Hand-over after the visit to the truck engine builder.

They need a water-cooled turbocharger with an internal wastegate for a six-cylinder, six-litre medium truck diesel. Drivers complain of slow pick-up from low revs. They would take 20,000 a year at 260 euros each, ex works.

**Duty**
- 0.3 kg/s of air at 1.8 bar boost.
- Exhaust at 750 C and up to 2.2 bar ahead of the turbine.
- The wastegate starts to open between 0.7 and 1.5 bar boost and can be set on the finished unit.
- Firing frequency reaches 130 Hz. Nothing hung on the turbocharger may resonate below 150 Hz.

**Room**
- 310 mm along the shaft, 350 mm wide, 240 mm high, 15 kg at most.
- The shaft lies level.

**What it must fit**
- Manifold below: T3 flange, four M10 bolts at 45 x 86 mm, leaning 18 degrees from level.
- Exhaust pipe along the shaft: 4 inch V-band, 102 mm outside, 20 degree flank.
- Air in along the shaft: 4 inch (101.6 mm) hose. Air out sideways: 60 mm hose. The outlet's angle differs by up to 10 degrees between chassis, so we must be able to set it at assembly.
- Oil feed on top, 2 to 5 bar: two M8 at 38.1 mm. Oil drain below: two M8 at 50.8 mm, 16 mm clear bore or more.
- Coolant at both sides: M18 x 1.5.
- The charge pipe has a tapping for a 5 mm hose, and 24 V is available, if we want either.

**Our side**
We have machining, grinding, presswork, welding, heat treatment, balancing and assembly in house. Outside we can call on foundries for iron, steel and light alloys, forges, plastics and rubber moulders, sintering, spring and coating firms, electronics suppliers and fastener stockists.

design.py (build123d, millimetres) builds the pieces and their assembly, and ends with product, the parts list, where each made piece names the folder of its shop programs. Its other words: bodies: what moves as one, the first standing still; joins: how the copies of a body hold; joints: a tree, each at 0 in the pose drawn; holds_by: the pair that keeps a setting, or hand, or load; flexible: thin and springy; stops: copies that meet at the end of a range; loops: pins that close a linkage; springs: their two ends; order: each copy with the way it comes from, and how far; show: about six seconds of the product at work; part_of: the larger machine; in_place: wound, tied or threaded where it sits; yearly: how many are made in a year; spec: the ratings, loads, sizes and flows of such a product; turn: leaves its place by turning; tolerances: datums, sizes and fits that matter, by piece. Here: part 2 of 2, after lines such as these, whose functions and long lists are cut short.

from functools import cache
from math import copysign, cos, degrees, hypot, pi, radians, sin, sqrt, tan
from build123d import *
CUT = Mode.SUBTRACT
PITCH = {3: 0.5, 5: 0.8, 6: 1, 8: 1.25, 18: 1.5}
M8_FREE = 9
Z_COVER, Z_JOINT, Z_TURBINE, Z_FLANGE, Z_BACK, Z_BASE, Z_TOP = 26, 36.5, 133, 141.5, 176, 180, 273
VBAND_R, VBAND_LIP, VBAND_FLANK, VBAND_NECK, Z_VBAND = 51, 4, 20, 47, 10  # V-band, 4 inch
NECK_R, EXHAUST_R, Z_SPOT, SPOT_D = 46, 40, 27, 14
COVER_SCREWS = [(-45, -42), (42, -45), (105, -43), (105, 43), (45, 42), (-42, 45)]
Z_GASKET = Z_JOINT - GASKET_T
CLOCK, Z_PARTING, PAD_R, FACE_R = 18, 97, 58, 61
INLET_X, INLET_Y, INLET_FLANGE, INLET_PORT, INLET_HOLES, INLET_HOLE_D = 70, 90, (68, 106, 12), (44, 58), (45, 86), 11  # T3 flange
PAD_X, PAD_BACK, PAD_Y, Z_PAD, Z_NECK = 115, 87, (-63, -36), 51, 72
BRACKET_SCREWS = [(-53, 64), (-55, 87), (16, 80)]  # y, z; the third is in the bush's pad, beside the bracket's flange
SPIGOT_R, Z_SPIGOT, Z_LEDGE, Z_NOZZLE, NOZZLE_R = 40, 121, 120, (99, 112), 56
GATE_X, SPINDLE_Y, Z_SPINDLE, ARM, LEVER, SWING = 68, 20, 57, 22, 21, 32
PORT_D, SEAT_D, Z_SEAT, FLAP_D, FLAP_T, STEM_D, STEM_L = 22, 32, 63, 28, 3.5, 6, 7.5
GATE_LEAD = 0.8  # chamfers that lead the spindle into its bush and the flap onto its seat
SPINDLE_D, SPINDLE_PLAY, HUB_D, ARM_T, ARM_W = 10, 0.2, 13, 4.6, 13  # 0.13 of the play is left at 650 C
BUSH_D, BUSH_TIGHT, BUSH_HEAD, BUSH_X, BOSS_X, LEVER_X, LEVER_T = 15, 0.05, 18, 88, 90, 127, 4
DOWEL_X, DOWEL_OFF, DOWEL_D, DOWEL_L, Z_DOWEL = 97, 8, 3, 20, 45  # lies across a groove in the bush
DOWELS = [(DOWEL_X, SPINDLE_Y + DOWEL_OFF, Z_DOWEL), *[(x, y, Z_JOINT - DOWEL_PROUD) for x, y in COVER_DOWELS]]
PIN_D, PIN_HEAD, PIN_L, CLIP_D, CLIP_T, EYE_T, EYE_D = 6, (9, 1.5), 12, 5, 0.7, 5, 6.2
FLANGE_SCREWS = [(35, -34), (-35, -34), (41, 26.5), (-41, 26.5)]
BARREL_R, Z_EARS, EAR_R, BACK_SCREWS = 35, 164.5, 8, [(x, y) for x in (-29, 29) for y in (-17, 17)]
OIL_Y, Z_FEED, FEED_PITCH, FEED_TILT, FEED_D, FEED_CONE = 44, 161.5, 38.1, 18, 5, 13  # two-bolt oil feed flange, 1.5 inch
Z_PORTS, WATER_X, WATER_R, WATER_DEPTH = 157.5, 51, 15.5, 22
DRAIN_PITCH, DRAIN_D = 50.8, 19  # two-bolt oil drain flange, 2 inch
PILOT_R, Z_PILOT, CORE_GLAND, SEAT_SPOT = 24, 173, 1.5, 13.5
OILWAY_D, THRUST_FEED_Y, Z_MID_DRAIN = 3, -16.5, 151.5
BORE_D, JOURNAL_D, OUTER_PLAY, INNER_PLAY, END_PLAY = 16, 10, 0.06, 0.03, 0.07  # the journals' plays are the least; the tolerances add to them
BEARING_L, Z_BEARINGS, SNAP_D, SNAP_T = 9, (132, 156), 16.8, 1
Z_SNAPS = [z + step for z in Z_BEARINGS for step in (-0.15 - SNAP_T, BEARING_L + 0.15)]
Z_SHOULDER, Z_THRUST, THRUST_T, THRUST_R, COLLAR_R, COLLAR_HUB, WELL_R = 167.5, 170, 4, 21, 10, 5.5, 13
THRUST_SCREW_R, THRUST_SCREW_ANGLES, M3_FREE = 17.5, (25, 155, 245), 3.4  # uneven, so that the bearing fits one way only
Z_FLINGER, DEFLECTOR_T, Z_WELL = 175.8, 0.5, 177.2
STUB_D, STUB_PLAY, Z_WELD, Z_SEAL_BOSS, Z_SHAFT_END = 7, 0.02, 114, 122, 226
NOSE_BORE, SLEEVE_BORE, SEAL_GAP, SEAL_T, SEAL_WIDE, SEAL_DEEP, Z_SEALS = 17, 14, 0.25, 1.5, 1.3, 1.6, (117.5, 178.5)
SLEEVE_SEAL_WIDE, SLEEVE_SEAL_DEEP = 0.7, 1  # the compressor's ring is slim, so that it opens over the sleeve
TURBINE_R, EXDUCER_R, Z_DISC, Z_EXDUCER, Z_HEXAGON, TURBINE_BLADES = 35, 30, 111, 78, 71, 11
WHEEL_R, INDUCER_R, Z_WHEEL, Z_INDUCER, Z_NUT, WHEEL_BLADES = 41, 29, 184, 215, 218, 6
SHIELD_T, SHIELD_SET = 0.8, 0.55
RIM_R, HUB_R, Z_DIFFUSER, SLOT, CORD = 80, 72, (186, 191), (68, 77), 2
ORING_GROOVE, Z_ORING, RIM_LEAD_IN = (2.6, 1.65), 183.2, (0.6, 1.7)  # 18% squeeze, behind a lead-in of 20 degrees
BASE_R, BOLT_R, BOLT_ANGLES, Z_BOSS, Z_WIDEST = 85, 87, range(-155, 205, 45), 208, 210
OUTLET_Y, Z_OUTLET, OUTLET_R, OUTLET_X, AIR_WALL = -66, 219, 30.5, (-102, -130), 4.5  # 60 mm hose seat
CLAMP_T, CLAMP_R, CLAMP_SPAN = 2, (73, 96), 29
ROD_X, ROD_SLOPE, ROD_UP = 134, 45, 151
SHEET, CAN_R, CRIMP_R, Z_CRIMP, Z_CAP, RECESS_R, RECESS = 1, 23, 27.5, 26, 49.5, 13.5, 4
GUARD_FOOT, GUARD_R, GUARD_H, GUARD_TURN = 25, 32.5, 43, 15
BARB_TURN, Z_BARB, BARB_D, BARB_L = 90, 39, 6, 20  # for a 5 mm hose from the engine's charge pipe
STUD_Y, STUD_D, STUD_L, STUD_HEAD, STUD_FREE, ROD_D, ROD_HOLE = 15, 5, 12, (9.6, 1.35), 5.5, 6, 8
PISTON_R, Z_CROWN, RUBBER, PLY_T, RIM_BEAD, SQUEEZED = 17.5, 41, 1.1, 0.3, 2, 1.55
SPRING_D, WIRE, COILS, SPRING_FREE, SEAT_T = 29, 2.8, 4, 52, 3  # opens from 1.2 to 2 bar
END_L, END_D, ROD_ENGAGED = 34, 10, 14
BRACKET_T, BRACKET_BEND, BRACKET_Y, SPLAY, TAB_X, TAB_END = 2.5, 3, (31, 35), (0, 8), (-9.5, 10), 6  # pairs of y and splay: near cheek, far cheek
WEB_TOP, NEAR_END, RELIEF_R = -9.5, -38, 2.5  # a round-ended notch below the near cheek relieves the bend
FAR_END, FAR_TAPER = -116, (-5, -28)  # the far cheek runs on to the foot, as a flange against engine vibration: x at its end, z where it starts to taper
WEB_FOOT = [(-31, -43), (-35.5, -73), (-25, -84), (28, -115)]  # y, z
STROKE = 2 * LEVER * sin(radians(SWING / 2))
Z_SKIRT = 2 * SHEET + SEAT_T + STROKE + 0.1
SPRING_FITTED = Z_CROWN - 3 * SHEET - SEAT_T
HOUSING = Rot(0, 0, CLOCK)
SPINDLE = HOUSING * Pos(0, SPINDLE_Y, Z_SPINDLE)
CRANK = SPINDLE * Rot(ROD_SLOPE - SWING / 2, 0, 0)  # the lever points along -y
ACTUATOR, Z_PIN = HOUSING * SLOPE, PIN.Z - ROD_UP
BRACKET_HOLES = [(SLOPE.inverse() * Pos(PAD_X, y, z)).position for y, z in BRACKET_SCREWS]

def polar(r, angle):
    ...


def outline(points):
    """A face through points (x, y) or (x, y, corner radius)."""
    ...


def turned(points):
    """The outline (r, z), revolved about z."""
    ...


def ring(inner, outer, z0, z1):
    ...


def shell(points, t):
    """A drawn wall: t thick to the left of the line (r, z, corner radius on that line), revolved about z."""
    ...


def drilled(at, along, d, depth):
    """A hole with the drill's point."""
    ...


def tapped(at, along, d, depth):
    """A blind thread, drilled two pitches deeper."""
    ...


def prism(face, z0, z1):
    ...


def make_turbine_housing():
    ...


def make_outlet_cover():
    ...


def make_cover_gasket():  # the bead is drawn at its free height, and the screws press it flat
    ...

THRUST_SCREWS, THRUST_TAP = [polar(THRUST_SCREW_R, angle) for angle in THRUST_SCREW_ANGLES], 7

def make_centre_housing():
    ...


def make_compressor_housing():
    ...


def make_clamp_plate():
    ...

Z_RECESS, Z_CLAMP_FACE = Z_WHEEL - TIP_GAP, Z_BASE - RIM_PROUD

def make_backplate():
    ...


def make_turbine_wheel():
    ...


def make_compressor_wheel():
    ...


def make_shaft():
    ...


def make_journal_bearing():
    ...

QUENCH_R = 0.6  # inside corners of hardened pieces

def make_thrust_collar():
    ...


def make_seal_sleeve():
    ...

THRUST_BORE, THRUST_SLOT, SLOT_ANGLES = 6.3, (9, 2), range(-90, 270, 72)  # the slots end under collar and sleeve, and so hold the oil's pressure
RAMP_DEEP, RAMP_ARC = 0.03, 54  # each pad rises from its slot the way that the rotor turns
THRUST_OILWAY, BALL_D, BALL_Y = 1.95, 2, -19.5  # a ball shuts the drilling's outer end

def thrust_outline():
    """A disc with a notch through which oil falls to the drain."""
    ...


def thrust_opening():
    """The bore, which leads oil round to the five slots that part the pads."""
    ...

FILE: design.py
def make_thrust_bearing():
    reach = THRUST_SLOT[0]
    sector = Solid.make_cylinder(reach + 0.1, 1, Plane.XY.offset(-1), RAMP_ARC)
    ramp = Rot(0, 0, -RAMP_ARC) * Rot(degrees(RAMP_DEEP / polar(reach, RAMP_ARC)[1]), 0, 0) * sector
    with BuildPart() as part:
        with BuildSketch():
            add(thrust_outline())
            add(thrust_opening(), mode=CUT)
            with Locations(*THRUST_SCREWS):
                Circle(M3_FREE / 2, mode=CUT)
        extrude(amount=THRUST_T)
        for angle in SLOT_ANGLES:
            add([Rot(0, 0, angle) * cut for cut in (ramp, ramp.mirror(Plane.XY.offset(THRUST_T / 2)))], mode=CUT)
        add(drilled((0, -THRUST_R, THRUST_T / 2), (0, 1, 0), THRUST_OILWAY, THRUST_R - reach + 1), mode=CUT)
        add(drilled((0, THRUST_FEED_Y, 0), (0, 0, 1), OILWAY_D, THRUST_T / 2), mode=CUT)
    return part.part


Z_DEFLECTOR = Z_THRUST + THRUST_T
DEFLECTOR = [(0, Z_FLINGER + 0.4), (COLLAR_R + 1.3, Z_FLINGER + 0.4, 1), (COLLAR_R + 3.2, Z_DEFLECTOR, 1.5), (THRUST_R, Z_DEFLECTOR)]
DEFLECTOR_HOLES = [((0, 0), SLEEVE_BORE + 1), *[(at, M3_FREE) for at in THRUST_SCREWS]]


def make_oil_deflector():  # catches what the sleeve flings off, and leads it to the drain
    with BuildPart() as part:
        add(shell(DEFLECTOR, DEFLECTOR_T))
        add(prism(thrust_outline(), Z_THRUST, Z_WELL), mode=Mode.INTERSECT)
        for at, d in DEFLECTOR_HOLES:
            with Locations(at):
                Hole(d / 2, Z_TOP)
    return part.part


SHIELD_HOLE = 20
SHIELD = [(0, Z_NOZZLE[1]), (TURBINE_R - 1, Z_NOZZLE[1], 2.8), (TURBINE_R - 1, Z_LEDGE, 2), (SPIGOT_R - 3.2, Z_LEDGE), (SPIGOT_R - 1.2, Z_LEDGE + SHIELD_SET), (SPIGOT_R - 0.4, Z_LEDGE + SHIELD_SET)]


def make_heat_shield():  # its coned rim is drawn free, and the centre housing presses it down
    with BuildPart() as part:
        add(shell(SHIELD, SHIELD_T))
        Hole(SHIELD_HOLE / 2, Z_TOP)
    return part.part


ALONG_X = Plane.YZ.location


BUSH_SEAT_R, BUSH_END, GROOVE_D = (BUSH_D + BUSH_TIGHT) / 2, LEVER_X - 0.3, DOWEL_D + 0.2


def bush_profile(stock=0):
    seat = BUSH_SEAT_R + stock
    return [(seat - 0.3, BUSH_X), (seat, BUSH_X + 1.2), (seat, PAD_X - stock, QUENCH_R), (BUSH_HEAD / 2, PAD_X - stock), (BUSH_HEAD / 2, BUSH_END)]


def make_bush():  # z along the spindle, as the housing's x
    with BuildPart() as part:
        add(turned([(SPINDLE_D / 2, BUSH_X), *bush_profile(), (SPINDLE_D / 2, BUSH_END)]))
        with Locations((0, 0, DOWEL_X)):
            Torus(DOWEL_OFF, GROOVE_D / 2, mode=CUT)
    return part.part


Z_ARM = Z_SEAT - FLAP_T - Z_SPINDLE  # the arm's face that bears on the flap


def make_wastegate_arm(stock=0):  # the spindle is the x axis
    shoulder, tip, r, lead = BUSH_X - 0.2, LEVER_X + LEVER_T + 1, (SPINDLE_D - SPINDLE_PLAY) / 2 + stock, GATE_LEAD + stock
    with BuildPart() as part:
        add(ALONG_X * turned([(0, GATE_X - ARM_W / 2 - 2), (HUB_D / 2, GATE_X - ARM_W / 2 - 2, 1), (HUB_D / 2, shoulder + stock), (r, shoulder + stock), (r, tip - lead), (r - lead, tip), (0, tip)]))
        with BuildSketch(Plane.XY.offset(Z_ARM)):
            with Locations((GATE_X, -ARM / 2)):
                SlotCenterToCenter(ARM, ARM_W, rotation=90)
            Rectangle(2 * LEVER_X, ARM_W, align=(Align.CENTER, Align.MIN), mode=CUT)
            with Locations((GATE_X, -ARM)):
                Circle(STEM_D / 2 + 0.25, mode=CUT)
        extrude(amount=-ARM_T)
    return part.part


def make_flap():  # its sealing face is z = 0
    with BuildPart() as part:
        add(turned([(0, 0), (FLAP_D / 2 - GATE_LEAD, 0), (FLAP_D / 2, -GATE_LEAD), (FLAP_D / 2, -2), (ARM_W / 2 - 1, -FLAP_T), (STEM_D / 2, -FLAP_T), (STEM_D / 2, -FLAP_T - STEM_L), (0, -FLAP_T - STEM_L)]))
    return part.part


def lever_outline():
    return Pos(0, -LEVER / 2) * outline([(x * (9.5 if y > 0 else 7), y * (LEVER / 2 + (9.5 if y > 0 else 7.5)), 8.5 if y > 0 else 6.5) for x, y in ((-1, -1), (1, -1), (1, 1), (-1, 1))])


LEVER_HOLES = [((0, 0), SPINDLE_D), ((0, -LEVER), PIN_D + 0.1)]


def make_lever():
    with BuildPart() as part:
        with BuildSketch():
            add(lever_outline())
            for at, d in LEVER_HOLES:
                with Locations(at):
                    Circle(d / 2, mode=CUT)
        extrude(amount=LEVER_T)
    return part.part


Z_CLIP = ROD_X + EYE_T / 2 + 0.3 - LEVER_X  # along the pin


def make_lever_pin():
    with BuildPart() as part:
        add(turned([(0, -PIN_HEAD[1]), (PIN_HEAD[0] / 2, -PIN_HEAD[1]), (PIN_HEAD[0] / 2, 0), (PIN_D / 2, 0), (PIN_D / 2, PIN_L), (0, PIN_L)]))
        add(ring(CLIP_D / 2, PIN_D, Z_CLIP, Z_CLIP + CLIP_T + 0.05), mode=CUT)
    return part.part


def rod_end_casting():
    with BuildPart() as part:
        add(turned([(0, 9), (3, 9), (END_D / 2, 13), (END_D / 2, END_L), (0, END_L)]))
        with BuildSketch(Plane.YZ):
            add(outline([(-7.5, -6.5, 6), (7.5, -6.5, 6), (7.5, 4, 6), (3.5, 14), (-3.5, 14), (-7.5, 4, 6)]))
        extrude(amount=EYE_T / 2, both=True)
    return part.part


def make_rod_end():  # the eye is at the origin
    with BuildPart() as part:
        add(rod_end_casting())
        Cylinder(EYE_D / 2, 2 * EYE_T, rotation=(0, 90, 0), mode=CUT)
        add(tapped((0, 0, END_L), (0, 0, -1), ROD_D, ROD_ENGAGED + 3), mode=CUT)
    return part.part


Z_ROD = (Z_PIN + END_L - ROD_ENGAGED, Z_CROWN - SHEET)
ROD_HEAD, ROD_THREAD = (12, 2), 26


def make_rod():
    with BuildPart() as part:
        add(ring(0, ROD_D / 2, *Z_ROD))
        add(ring(0, ROD_HEAD[0] / 2, Z_ROD[1] - ROD_HEAD[1], Z_ROD[1]))
    return part.part


CAN = [(0, SHEET), (CAN_R, SHEET, 3), (CAN_R, Z_CRIMP - SHEET, 1)]
Z_LIP = Z_CRIMP + SQUEEZED + 2 * SHEET
CAN_HOLES = [((0, 0), ROD_HOLE), ((0, -STUD_Y), STUD_D), ((0, STUD_Y), STUD_D)]
VENT_D, Z_VENT = 2, 8


def pierced_can(rim):
    with BuildPart() as part:
        add(shell(CAN + rim, SHEET))
        for at, d in CAN_HOLES:
            with Locations(at):
                Hole(d / 2, 3 * SHEET)
        add(drilled((0, CAN_R + 1, Z_VENT), (0, -1, 0), VENT_D, 3), mode=CUT)
    return part.part


def make_can():
    return pierced_can([(CRIMP_R, Z_CRIMP - SHEET, 1.8), (CRIMP_R, Z_LIP, 1.1), (CAN_R + 1.5, Z_LIP)])


CAP = [(CRIMP_R - SHEET - 0.02, Z_CRIMP + SQUEEZED + SHEET), (CAN_R, Z_CRIMP + SQUEEZED + SHEET, 1), (CAN_R, Z_CAP, 3), (RECESS_R + 0.5, Z_CAP, 3), (RECESS_R - 2.5, Z_CAP - RECESS, 2),
       (4.5, Z_CAP - RECESS, 1.5), (2.8, Z_CAP - RECESS + 1.3, 2.2), (0, Z_CAP - RECESS + 1.3)]
BARB_AT = Plane((*polar(CAN_R, BARB_TURN), Z_BARB), z_dir=(*polar(1, BARB_TURN), 0))
BARB_TAIL = 5

def make_cap():
    with BuildPart() as part:
        add(shell(CAP, SHEET))
        add(BARB_AT * ring(0, BARB_TAIL / 2 + 0.05, -3, 1), mode=CUT)
    return part.part


BARB = [(BARB_D / 2 - 0.3, BARB_L), (BARB_D / 2 + 0.8, BARB_L - 3), (BARB_D / 2 + 0.8, BARB_L - 4.5), (BARB_D / 2, BARB_L - 6), (BARB_D / 2, 0), (BARB_TAIL / 2, 0), (BARB_TAIL / 2, -2)]
BARB_BORE = 3


def make_barb():
    with BuildPart() as part:
        add(turned([(BARB_BORE / 2, BARB_L), *BARB, (BARB_BORE / 2, -2)]))
    return part.part


PISTON = [(PISTON_R, Z_SKIRT), (PISTON_R, Z_CROWN, 3), (0, Z_CROWN)]


def make_piston():
    with BuildPart() as part:
        add(shell(PISTON, SHEET))
    return part.part


Z_FOLD, Z_RIM = Z_CRIMP - 7, Z_CRIMP + SQUEEZED / 2
DIAPHRAGM = [(0, Z_CROWN), (PISTON_R, Z_CROWN, 3), (PISTON_R, Z_FOLD, 2.2), (CAN_R - SHEET, Z_FOLD, 2.2), (CAN_R - SHEET, Z_RIM - RUBBER / 2, 2), (CRIMP_R - 2.5, Z_RIM - RUBBER / 2)]


def make_diaphragm_ply():  # lies on the piston's side, carries the pressure and ends in the bead
    with BuildPart() as part:
        add(shell(DIAPHRAGM, PLY_T))
    return part.part


def coated_ply():
    with BuildPart() as part:
        add(shell(DIAPHRAGM, RUBBER))
        add(ring(CAN_R + 0.8, CRIMP_R - 1.9, Z_RIM - RIM_BEAD / 2, Z_RIM + RIM_BEAD / 2))  # the bead that the crimp squeezes
    return part.part


def make_diaphragm():
    with BuildPart() as part:
        add(coated_ply())
        add(make_diaphragm_ply(), mode=CUT)
    return part.part


def make_spring():
    with BuildPart() as part:
        add(ring(SPRING_D / 2 - WIRE, SPRING_D / 2, 0, SPRING_FITTED))
    return part.part


SEAT_R, GUIDE_R, GUIDE_L, GUIDE_BORE = 19.8, 11.3, 6, 6.4  # the rod can tilt 5 degrees in it
SEAT_SLOT = (10.4, 1.5, 10)  # over the studs' heads: width, depth, draft


def stud_slot():
    wide, deep, draft = SEAT_SLOT
    top = wide / 2 - deep * tan(radians(draft))
    return Plane.XZ * prism(outline([(-wide / 2, 0), (wide / 2, 0), (top, deep), (-top, deep)]), -CAN_R, CAN_R)


def make_spring_seat():  # it also guides the rod and stops the piston
    with BuildPart() as part:
        add(ring(GUIDE_BORE / 2, SEAT_R, 0, SEAT_T))
        add(ring(GUIDE_BORE / 2, GUIDE_R, SEAT_T, GUIDE_L))
        add(stud_slot(), mode=CUT)
    return part.part


GUARD = [(0, 0), (GUARD_FOOT, 0, 4), (GUARD_R - 0.5, Z_CRIMP - 2, 20), (GUARD_R, GUARD_H - SHEET, 1), (GUARD_R + 2, GUARD_H - SHEET)]
GUARD_TRIM = [(40, -1), (16, -1), (9, 4, 8), (-7, 16, 30), (-18.5, 36, 10), (-21.5, GUARD_H + 1), (40, GUARD_H + 1)]  # x, z
GUARD_HOLES = [((0, 0), ROD_HOLE), *[(polar(STUD_Y, GUARD_TURN + a), STUD_FREE) for a in (-90, 90)]]


def make_heat_guard():
    with BuildPart() as part:
        add(shell(GUARD, SHEET))
        with BuildSketch(Plane.XZ):
            add(outline(GUARD_TRIM))
        extrude(amount=40, both=True, mode=CUT)
        for at, d in GUARD_HOLES:
            with Locations(at):
                Hole(d / 2, 2 * SHEET)
    return part.part


WEB_X, BEND_OUT = PAD_X - ROD_X, BRACKET_BEND + BRACKET_T
FLATS = [y - BEND_OUT for y in BRACKET_Y]
# Each cheek leans about the axis of its tab's bend, and meets the web at y = 0 of its own frame
CHEEK_AT = [Pos(0, side * flat, -BEND_OUT) * Rot(side * splay, 0, 0) * Pos(0, 0, BEND_OUT) for side, flat, splay in zip((-1, 1), FLATS, SPLAY)]
CHEEK_ENDS = [[(TAB_X[1], NEAR_END, 8)], [(FAR_TAPER[0], FAR_END, 3), (TAB_X[1], FAR_TAPER[1], 20)]]  # x, z


def bracket_bend(angle):
    """A bend's section about the origin, from the x axis on."""
    return Face.revolve(Edge.make_line((BRACKET_BEND, 0), (BEND_OUT, 0)), angle, Axis.Z)


def make_bracket():
    """A channel: its web is screwed to the turbine housing, and each cheek is bent in at the top to carry a stud."""
    t, window, (x0, x1) = BRACKET_T, WEB_X + BEND_OUT, TAB_X
    far_bend = [tuple((CHEEK_AT[1] * Pos(0, 0, z)).position)[1:] for z in (FAR_END, WEB_TOP)]
    with BuildPart() as part:
        with BuildSketch(Plane.YZ.offset(WEB_X)):
            add(outline([(-FLATS[0], WEB_TOP), (-FLATS[0], NEAR_END - 2 * RELIEF_R), *[(*p, 3) for p in WEB_FOOT], *far_bend]))
            with Locations((-FLATS[0], NEAR_END - RELIEF_R)):
                Circle(RELIEF_R, mode=CUT)
            with Locations(*[(p.Y, p.Z) for p in BRACKET_HOLES]):
                Circle(M8_FREE / 2, mode=CUT)
        extrude(amount=t)
        for side, flat, splay, at, end in zip((-1, 1), FLATS, SPLAY, CHEEK_AT, CHEEK_ENDS):
            low = end[0][1]
            add(at * Pos(window, 0) * Rot(0, 0, 135 - 45 * side) * prism(bracket_bend(90), low, WEB_TOP))
            with BuildSketch(Plane(at * Plane.XZ.offset(-side * BEND_OUT).location)):
                add(outline([(window, low), *end, (x1, -BEND_OUT), (x0, -BEND_OUT), (x0, WEB_TOP, 3.8), (window, WEB_TOP)]))
            extrude(amount=side * t)
            add(Pos(0, side * flat, -BEND_OUT) * ALONG_X * Rot(0, 0, splay if side > 0 else 90) * prism(bracket_bend(90 - splay), x0, x1))
            with BuildSketch():
                add(outline([(x0, side * flat), (x0, side * TAB_END, 2), (x1, side * TAB_END, 2), (x1, side * flat)]))
                with Locations((0, side * STUD_Y)):
                    Circle(STUD_FREE / 2, mode=CUT)
            extrude(amount=-t)
    return part.part


# Bought parts

def make_hexagon(across_flats, z0, z1, bore=0):
    corner = across_flats / sqrt(3)
    with BuildPart() as part:
        with BuildSketch(Plane.XY.offset(z0)):
            RegularPolygon(corner, 6)
        extrude(amount=z1 - z0)
        add(turned([(bore / 2, z0), (across_flats / 2, z0), (corner + 0.1, z0 + 0.7), (corner + 0.1, z1 - 0.7), (across_flats / 2, z1), (bore / 2, z1)]), mode=Mode.INTERSECT)
    return part.part


def make_flange_nut(d, across_flats, flange, high):
    with BuildPart() as part:
        add([make_hexagon(across_flats, 0.5, high, d), turned([(d / 2, 0), (flange / 2, 0), (flange / 2, 1), (d / 2, 2.5)])])
    return part.part


def make_clamp_bolt():
    with BuildPart() as part:
        add([make_hexagon(13, 0, 5.3), ring(0, 4, -14, 0)])
    return part.part


def make_twelve_point_screw():
    with BuildPart() as part:
        add(turned([(0, -20), (3.4, -20), (4, -19.4), (4, 0), (6.25, 0), (6.25, 2), (4.5, 2.6), (0, 2.6)]))
        with BuildSketch():
            for turn in (0, 30):
                RegularPolygon(4, 6, major_radius=False, rotation=turn)
        extrude(amount=7.5)
    return part.part


def make_countersunk_screw():
    with BuildPart() as part:
        add(turned([(0, -14), (2.5, -14), (2.5, -3.1), (5.6, 0), (0, 0)]))
        with BuildSketch():
            RegularPolygon(1.5, 6, major_radius=False)
        extrude(amount=-2, mode=CUT)
    return part.part


def make_button_screw():
    with BuildPart() as part:
        add(turned([(0, -10), (1.5, -10), (1.5, 0), (2.85, 0), (2.85, 0.4), (1.6, 1.65, 1.5), (0, 1.65)]))
        with BuildSketch(Plane.XY.offset(1.65)):
            RegularPolygon(1, 6, major_radius=False)
        extrude(amount=-1, mode=CUT)
    return part.part


def make_stud():
    (head, high), ribs = STUD_HEAD, STUD_D / 2 + 0.04  # the ribs under the head bite into the sheet
    with BuildPart() as part:
        add(turned([(0, high), (head / 2, high), (head / 2, 0), (ribs, 0), (ribs, -SHEET), (STUD_D / 2, -SHEET), (STUD_D / 2, -STUD_L), (0, -STUD_L)]))
    return part.part


def make_snap_ring():
    """No lugs; its ends are undercut for a pick."""
    with BuildPart() as part:
        add(ring(6.8, SNAP_D / 2, 0, SNAP_T))
        add(prism(outline([(6, -0.8), (9, -3), (9, 3), (6, 0.8)]), 0, SNAP_T), mode=CUT)
    return part.part


def make_split_ring(inner, outer, thick, gap):
    with BuildPart() as part:
        add(ring(inner / 2, outer / 2, 0, thick))
        Box(outer, gap, 3 * thick, align=(Align.MIN, Align.CENTER, Align.CENTER), mode=CUT)
    return part.part


def make_o_ring(bore):
    with BuildPart() as part:
        Torus((bore + CORD) / 2, CORD / 2)
    return part.part


if __name__ == "__main__":
    screw, bolt, sunk, clamp, bearing = make_twelve_point_screw(), make_clamp_bolt(), make_countersunk_screw(), make_clamp_plate(), make_journal_bearing()
    snap, button, stud, nut = make_snap_ring(), make_button_screw(), make_stud(), make_flange_nut(STUD_D, 8, 11.8, 5)
    dowel, flip, across = ring(0, DOWEL_D / 2, 0, DOWEL_L), Rot(180, 0, 0), Rot(0, 90, 0)
    flap_at = HOUSING * Pos(GATE_X, SPINDLE_Y - ARM, Z_SEAT)
    pin_at = CRANK * Pos(LEVER_X, -LEVER, 0) * across
    assembly = Compound(children=[
        HOUSING * make_turbine_housing(),  # Turbine housing-1
        HOUSING * make_outlet_cover(),  # Outlet cover-1
        HOUSING * Pos(0, 0, Z_GASKET) * make_cover_gasket(),  # Cover gasket-1
        *[HOUSING * Pos(x, y, Z_SPOT) * flip * screw for x, y in COVER_SCREWS],  # Housing screw
        *[Pos(x, y, Z_FLANGE) * screw for x, y in FLANGE_SCREWS],  # Housing screw
        *[HOUSING * Pos(PAD_X + BRACKET_T, y, z) * across * screw for y, z in BRACKET_SCREWS],  # Housing screw
        make_centre_housing(),  # Centre housing-1
        make_heat_shield(),  # Heat shield-1
        *[Pos(0, 0, z) * bearing for z in Z_BEARINGS],  # Journal bearing
        *[Pos(0, 0, z) * Rot(0, 0, 90) * snap for z in Z_SNAPS],  # Snap ring
        make_shaft(),  # Shaft-1
        make_turbine_wheel(),  # Turbine wheel-1
        Pos(0, 0, Z_SEALS[0]) * make_split_ring(NOSE_BORE - 2 * SEAL_WIDE, NOSE_BORE, SEAL_T, 0.2),  # Turbine seal ring-1
        make_thrust_collar(),  # Thrust collar-1
        Pos(0, 0, Z_THRUST) * make_thrust_bearing(),  # Thrust bearing-1
        Pos(0, BALL_Y, Z_THRUST + THRUST_T / 2) * Sphere(BALL_D / 2),  # Oilway ball-1
        make_seal_sleeve(),  # Seal sleeve-1
        make_oil_deflector(),  # Oil deflector-1
        *[Pos(x, y, Z_DEFLECTOR + DEFLECTOR_T) * button for x, y in THRUST_SCREWS],  # Thrust screw
        Pos(0, 0, Z_SEALS[1]) * make_split_ring(SLEEVE_BORE - 2 * SLEEVE_SEAL_WIDE, SLEEVE_BORE, SEAL_T, 0.2),  # Compressor seal ring-1
        make_backplate(),  # Backplate-1
        Pos(0, 0, Z_PILOT - CORE_GLAND / 2) * make_o_ring(2 * THRUST_R + 1),  # Core O-ring-1
        Pos(0, 0, Z_ORING) * make_o_ring(2 * (RIM_R - ORING_GROOVE[1])),  # Housing O-ring-1
        *[Pos(x, y, Z_RECESS - 0.1) * sunk for x, y in BACK_SCREWS],  # Backplate screw
        make_compressor_wheel(),  # Compressor wheel-1
        Pos(0, 0, Z_NUT) * make_flange_nut(6, 10, 14.2, 6),  # Nose nut-1
        make_compressor_housing(),  # Compressor housing-1
        *[Rot(0, 0, a + BOLT_ANGLES.step / 2) * Pos(0, 0, Z_CLAMP_FACE - CLAMP_T) * clamp for a in BOLT_ANGLES[::2]],  # Clamp plate
        *[Pos(*polar(BOLT_R, a), Z_CLAMP_FACE - CLAMP_T) * flip * bolt for a in BOLT_ANGLES],  # Clamp bolt
        SPINDLE * across * make_bush(),  # Bush-1
        *[HOUSING * Pos(*at) * dowel for at in DOWELS],  # Dowel
        SPINDLE * make_wastegate_arm(),  # Wastegate arm-1
        flap_at * make_flap(),  # Flap-1
        flap_at * Pos(0, 0, -FLAP_T - ARM_T - 1.8) * ring(3.2, 6, 0, 1.6),  # Flap washer-1
        CRANK * Pos(LEVER_X, 0, 0) * across * make_lever(),  # Lever-1
        pin_at * make_lever_pin(),  # Lever pin-1
        pin_at * Pos(0, 0, Z_CLIP) * make_split_ring(CLIP_D, 11, CLIP_T, 4.1),  # E-clip-1
        ACTUATOR * make_bracket(),  # Bracket-1
        ACTUATOR * Rot(0, 0, -GUARD_TURN) * make_heat_guard(),  # Heat guard-1
        ACTUATOR * make_can(),  # Can-1
        *[ACTUATOR * Pos(0, y, 2 * SHEET) * stud for y in (-STUD_Y, STUD_Y)],  # Stud
        *[ACTUATOR * Pos(0, y, -BRACKET_T) * flip * nut for y in (-STUD_Y, STUD_Y)],  # Nut
        ACTUATOR * Pos(0, 0, 2 * SHEET) * make_spring_seat(),  # Spring seat-1
        ACTUATOR * Pos(0, 0, 2 * SHEET + SEAT_T) * make_spring(),  # Spring-1
        ACTUATOR * make_piston(),  # Piston-1
        ACTUATOR * make_rod(),  # Rod-1
        ACTUATOR * make_diaphragm(),  # Diaphragm-1
        ACTUATOR * make_diaphragm_ply(),  # Diaphragm ply-1
        ACTUATOR * make_cap(),  # Cap-1
        ACTUATOR * BARB_AT.location * make_barb(),  # Barb-1
        ACTUATOR * Pos(0, 0, Z_PIN) * make_rod_end(),  # Rod end-1
        ACTUATOR * Pos(0, 0, Z_PIN + END_L) * make_hexagon(10, 0, 3, 6),  # Locknut-1
    ])


def made(name, material, finish, **more):
    return name, {"folder": name.lower().replace(" ", "_"), "material": material, "finish": finish, **more}


def thread(male, d, z0, z1):
    return [{"male": male, "d": d, "pitch": PITCH[d], "from": [0, 0, z0], "to": [0, 0, z1]}]


def point(place, *at):
    return list((place * Pos(*at)).position)


def way(place, *along):
    return list((place * Pos(*along)).position - place.position)


def copies(name, *numbers):
    return [f"{name}-{n}" for n in numbers]


def put(name, along, travel):
    return {"put": name if isinstance(name, list) else [name], "from": along, "travel": travel}


def put_aside(name, lift, x, y):
    """Comes in from the side, then along the shaft."""
    return {"put": [name], "path": [[0, 0, lift], [1.5 * x, 1.5 * y, 0]]}


IRON, STEEL, ZINC = "cast iron", "steel", "zinc steel"
UP, DOWN, OUT, ROD_UPWARD, ROD_OUT = [0, 0, 1], [0, 0, -1], way(HOUSING, 1, 0, 0), way(ACTUATOR, 0, 0, 1), way(ACTUATOR, 0, 0, -1)
EXHAUST_IN, EXHAUST_OUT = point(HOUSING, INLET_X, INLET_Y - 15, Z_PARTING), [0, 0, Z_VBAND + 10]
product = {
    "name": "Turbocharger with internal wastegate",
    "yearly": 20000,

    "pieces": dict([
        made("Turbine housing", "ductile iron SiMo 5-1", IRON),
        made("Outlet cover", "ductile iron SiMo 5-1", IRON),
        made("Cover gasket", "stainless spring steel 301", "stainless steel", flexible=True),
        made("Centre housing", "cast iron", IRON),
        made("Heat shield", "stainless steel 304", "stainless steel", flexible=True),
        made("Journal bearing", "phosphor bronze", "bronze"),
        made("Shaft", "alloy steel 42CrMo4", STEEL, threads=thread(True, 6, Z_SHAFT_END, Z_NUT - 1.5)),
        made("Turbine wheel", "nickel alloy Inconel 713C", "stainless steel"),
        made("Thrust collar", "alloy steel 42CrMo4", STEEL),
        made("Thrust bearing", "sintered bronze", "bronze"),
        made("Seal sleeve", "alloy steel 42CrMo4", STEEL),
        made("Oil deflector", "steel DC01", STEEL),
        made("Backplate", "aluminium A356", "aluminium"),
        made("Compressor wheel", "aluminium 2618A", "aluminium"),  # milled from a forging
        made("Compressor housing", "aluminium A356", "aluminium"),
        made("Clamp plate", "steel DC01", ZINC),
        made("Bush", "stainless steel 420", "stainless steel"),
        made("Wastegate arm", "stainless steel 310", "stainless steel"),
        made("Flap", "stainless steel 310", "stainless steel"),
        made("Lever", "stainless steel 304", "stainless steel"),
        made("Lever pin", "stainless steel 304", "stainless steel"),
        made("Bracket", "stainless steel 304", "stainless steel"),
        made("Heat guard", "steel DC01", ZINC),
        made("Can", "steel DC01", ZINC, set=True),
        made("Spring seat", "sintered bronze", "bronze"),
        made("Spring", "spring steel", STEEL),
        made("Piston", "steel DC01", ZINC),
        made("Rod", "cold-heading steel C10C", ZINC, threads=thread(True, ROD_D, Z_ROD[0], Z_ROD[0] + ROD_THREAD)),
        made("Diaphragm", "rubber FKM", "black rubber"),
        made("Diaphragm ply", "fabric", "beige fabric"),  # aramid weave
        made("Cap", "steel DC01", ZINC),
        made("Barb", "mild steel S235", ZINC),
        made("Rod end", "stainless steel 304", "stainless steel", threads=thread(False, ROD_D, END_L, END_L - ROD_ENGAGED - 3)),
    ]) | {
        "Housing screw": {"bought": "12-point flange screw M8x20, creep-resistant steel X22CrMoV12-1", "material": "stainless steel X22CrMoV12-1", "finish": "blackened steel", "grams": 11,
                          "threads": thread(True, 8, 0, -20)},
        "Clamp bolt": {"bought": "ISO4017 M8x14 with thread lock patch, DIN 267-27, for 200 C", "finish": ZINC},  # its grip is too short to keep the preload unaided
        "Backplate screw": {"bought": "ISO10642 M5x14"},
        "Thrust screw": {"bought": "ISO7380 M3x10"},
        "Oilway ball": {"bought": "BALL 2"},
        "Nose nut": {"bought": "flange nut DIN 6923 M6 left-hand", "material": "alloy steel 42CrMo4", "finish": STEEL, "grams": 3.3, "threads": thread(False, 6, 0, 6)},  # running tightens it
        "Snap ring": {"bought": "lugless flat-wire snap ring for a 16 bore, 1.6 x 1", "material": "spring steel", "finish": "blackened steel", "grams": 0.5, "flexible": True},
        "Turbine seal ring": {"bought": "piston ring 17 x 1.5", "material": "cast iron", "finish": IRON, "grams": 0.6, "flexible": True},
        "Compressor seal ring": {"bought": "piston ring 14 x 1.5, wall 0.7", "material": "cast iron", "finish": IRON, "grams": 0.3, "flexible": True},
        "Dowel": {"bought": "ISO2338 3x20", "material": "stainless steel 304", "finish": "stainless steel"},
        "Core O-ring": {"bought": "ORING 43x2 FKM", "material": "rubber FKM"},
        "Housing O-ring": {"bought": "ORING 155x2 FKM", "material": "rubber FKM"},  # stretched 1% on its groove
        "Flap washer": {"bought": "ISO7089 M6", "material": "stainless steel 310", "finish": "stainless steel"},
        "E-clip": {"bought": "DIN6799 5"},
        "Stud": {"bought": "self-clinching stud M5x12 with a large head, for 1 mm sheet", "material": "bolt steel 23MnB4", "finish": ZINC, "grams": 2.6, "threads": thread(True, STUD_D, -2, -STUD_L)},
        "Nut": {"bought": "serrated flange nut DIN 6923 M5", "material": "bolt steel 23MnB4", "finish": ZINC, "grams": 1.8, "threads": thread(False, STUD_D, 0, 5)},
        "Locknut": {"bought": "ISO4035 M6", "finish": ZINC},
    },
    "part_of": "diesel engine",
    "bodies": {
        "housings": ["Turbine housing-1"],
        "rotor": ["Shaft-1", "Turbine wheel-1", "Thrust collar-1", "Seal sleeve-1", "Compressor wheel-1", "Nose nut-1"],
        "gate": ["Wastegate arm-1", "Flap-1", "Flap washer-1", "Lever-1", "Lever pin-1", "E-clip-1"],
        "rod": ["Piston-1", "Rod-1", "Rod end-1", "Locknut-1"],  # the rod end is turned on its thread to set the preload, then locked
    },
    "joins": [
        ["Turbine wheel-1", "Shaft-1", "weld"],  # electron beam, round the plug; then hardened, ground and balanced as one
        ["Flap washer-1", "Flap-1", "weld"], ["Lever-1", "Wastegate arm-1", "weld"], ["Lever pin-1", "Lever-1", "weld"],  # TIG
        ["Rod-1", "Piston-1", "weld"],  # projection weld
        ["Barb-1", "Cap-1", "solder"],  # brazed
        *[[name, "Turbine housing-1", "press"] for name in ["Bush-1", *copies("Dowel", 1, 2, 3)]], ["Oilway ball-1", "Thrust bearing-1", "press"],
        ["Diaphragm-1", "Diaphragm ply-1", "overmould"], ["Can-1", "Cap-1", "crimp"],
        *[[name, "Centre housing-1", "glue"] for name in copies("Backplate screw", 1, 2, 3, 4)],  # thread compound for 230 C: locks them, and seals their holes
        ["Stud-1", "Can-1", "press"], ["Stud-2", "Can-1", "press"], ["E-clip-1", "Lever pin-1", "snap"],
        *[[name, "Centre housing-1", "snap"] for name in copies("Snap ring", 1, 2, 3, 4)],
    ],
    "joints": [
        {"name": "spin", "type": "hinge", "on": "housings", "moves": "rotor", "at": [0, 0, Z_FEED], "axis": DOWN, "holds_by": "load"},
        {"name": "stroke", "type": "turn-slide", "on": "housings", "moves": "rod", "at": point(ACTUATOR, 0, 0, GUIDE_L), "axis": ROD_OUT, "about": OUT, "range": {"slide": [0, STROKE], "turn": [-1, 1]}},
        {"name": "wastegate", "type": "hinge", "on": "housings", "moves": "gate", "at": point(SPINDLE, PAD_X, 0, 0), "axis": OUT, "range": [0, SWING]},
    ],
    "loops": [{"between": ["rod", "gate"], "at": point(CRANK, ROD_X, -LEVER, 0), "axis": OUT}],
    "stops": [{"joint": "stroke.slide", "at": 0, "between": ["Flap-1", "Turbine housing-1"]}, {"joint": "stroke.slide", "at": STROKE, "between": ["Piston-1", "Spring seat-1"]}],
    "springs": [{"copy": "Spring-1", "from": ["housings", point(ACTUATOR, 0, 0, 2 * SHEET + SEAT_T)], "to": ["rod", point(ACTUATOR, 0, 0, Z_CROWN - SHEET)]}],
    "order": [
        {"group": "rotor", "steps": [{"put": ["Shaft-1"]}, put("Turbine wheel-1", DOWN, 10), {"put": ["Turbine seal ring-1"], "in_place": "opened"}]},
        {"group": "thrust", "steps": [{"put": ["Thrust bearing-1"]}, put("Oilway ball-1", [0, -1, 0], 5)]},
        {"group": "core", "steps": [  # ends with a trim balance at speed, with oil fed
            {"put": ["Centre housing-1"]},
            put("Snap ring-2", DOWN, 35), put("Journal bearing-1", DOWN, 35), put("Snap ring-1", DOWN, 25),
            put("Snap ring-3", UP, 30), put("Journal bearing-2", UP, 30), put("Snap ring-4", UP, 20),
            put("Heat shield-1", DOWN, 15), put("@rotor", DOWN, 125),
            put("Thrust collar-1", UP, 65), put("@thrust", UP, 65), put("Seal sleeve-1", UP, 60), put("Oil deflector-1", UP, 60),
            put(copies("Thrust screw", 1, 2, 3), UP, 65), put("Core O-ring-1", UP, 65), {"put": ["Compressor seal ring-1"], "in_place": "opened"},
            put("Backplate-1", UP, 60), put(copies("Backplate screw", 1, 2, 3, 4), UP, 60), put("Housing O-ring-1", UP, 50),
            put("Compressor wheel-1", UP, 50), put("Nose nut-1", UP, 15)]},
        {"group": "compressor", "steps": [  # clocked in a fixture, while a driver can still reach the bolts
            {"put": ["@core"]}, put("Compressor housing-1", UP, 55),
            *[put_aside(f"Clamp plate-{n}", -5, *polar(40, a + BOLT_ANGLES.step / 2)) for n, a in enumerate(BOLT_ANGLES[::2], 1)],
            put(copies("Clamp bolt", *range(1, 9)), DOWN, 120)]},
        {"group": "flap", "steps": [{"put": ["Wastegate arm-1"]}, put("Flap-1", UP, 20), put("Flap washer-1", DOWN, 10)]},
        {"group": "lever", "steps": [{"put": ["Lever-1"]}, put("Lever pin-1", way(HOUSING, -1, 0, 0), 20)]},
        {"group": "piston", "steps": [{"put": ["Piston-1"]}, put("Rod-1", ROD_OUT, 35)]},
        {"group": "diaphragm", "steps": [{"put": ["Diaphragm ply-1"]}, {"put": ["Diaphragm-1"], "in_place": "poured"}]},
        {"group": "cap", "steps": [{"put": ["Cap-1"]}, put("Barb-1", way(ACTUATOR, *polar(1, BARB_TURN), 0), 10)]},
        {"group": "actuator", "steps": [
            {"put": ["Can-1"]}, put(["Stud-1", "Stud-2"], ROD_UPWARD, 45), put("Spring seat-1", ROD_UPWARD, 35), put("Spring-1", ROD_UPWARD, 35),
            put("@piston", ROD_UPWARD, 150), put("@diaphragm", ROD_UPWARD, 30), put("@cap", ROD_UPWARD, 25),
            put("Heat guard-1", ROD_OUT, 150), put("Bracket-1", ROD_OUT, 110), put(["Nut-1", "Nut-2"], ROD_OUT, 100),
            put("Locknut-1", ROD_OUT, 25), put("Rod end-1", ROD_OUT, 25)]},
        {"put": ["Turbine housing-1"]}, put("Bush-1", OUT, 40), put(copies("Dowel", 1, 2, 3), DOWN, 35),
        {"put": ["@flap"], "turn": {"at": point(SPINDLE, PAD_X, 0, 0), "axis": OUT, "angle": SWING}, "path": [way(HOUSING, -47, 0, 0), [0, 0, -40]]},  # goes in open, clear of the seat
        put("@lever", OUT, 15),
        put("Cover gasket-1", DOWN, 10), put("Outlet cover-1", DOWN, 10), put(copies("Housing screw", *range(1, 7)), DOWN, 50),
        put("@compressor", UP, 90), *[put_aside(f"Housing screw-{n}", 21, x, y) for n, (x, y) in enumerate(FLANGE_SCREWS, 7)],
        put("@actuator", OUT, 60), put(copies("Housing screw", 11, 12, 13), OUT, 70), put("E-clip-1", way(CRANK, 0, 0, 1), 15),
    ],
    "show": [{"move": {"spin": 720}, "seconds": 2, "steady": True}, {"move": {"spin": 1440, "stroke.slide": STROKE}, "seconds": 2}, {"move": {"spin": 2160, "stroke.slide": 0}, "seconds": 2}],
    "tolerances": {"Journal bearing": {"features": [{"at": [JOURNAL_D / 2, 0, 1], "size": "H6"}, *[{"at": [(BORE_D - OUTER_PLAY) / 2, 0, z], "size": "h7"} for z in (1, BEARING_L - 1)]]}},
    "spec": {
        "size": [None, None, Z_TOP],
        "mates": [["Centre housing-1", f"holes {FEED_PITCH}"], ["Centre housing-1", f"holes {DRAIN_PITCH}"], ["Centre housing-1", "M18x1.5"]],
        "work": [{"drive": "stroke.slide", "by": "fluid", "out": "wastegate", "travel": SWING, "rated": 300}],
        "loads": [{"joint": "spin", "newton_metres": 4}, {"in": "Compressor housing-1", "bar": 2}, {"in": "Turbine housing-1", "bar": 2.5}, {"in": "Cap-1", "bar": 2.5}],
        "flows": [
            {"of": "exhaust gas", "bar": 2.5, "in": EXHAUST_IN, "out": EXHAUST_OUT},
            {"of": "air", "bar": 2, "in": [0, 0, Z_TOP - 3], "out": [OUTLET_X[1] + 3, OUTLET_Y, Z_OUTLET]},
            {"of": "oil", "bar": 4, "in": [0, 3 - OIL_Y, Z_FEED], "out": [0, OIL_Y - 3, Z_PORTS]},
            {"of": "coolant", "bar": 1.5, "in": [3 - WATER_X, 0, Z_PORTS], "out": [WATER_X - 3, 0, Z_PORTS], "bore": 6},
        ],
    },
}
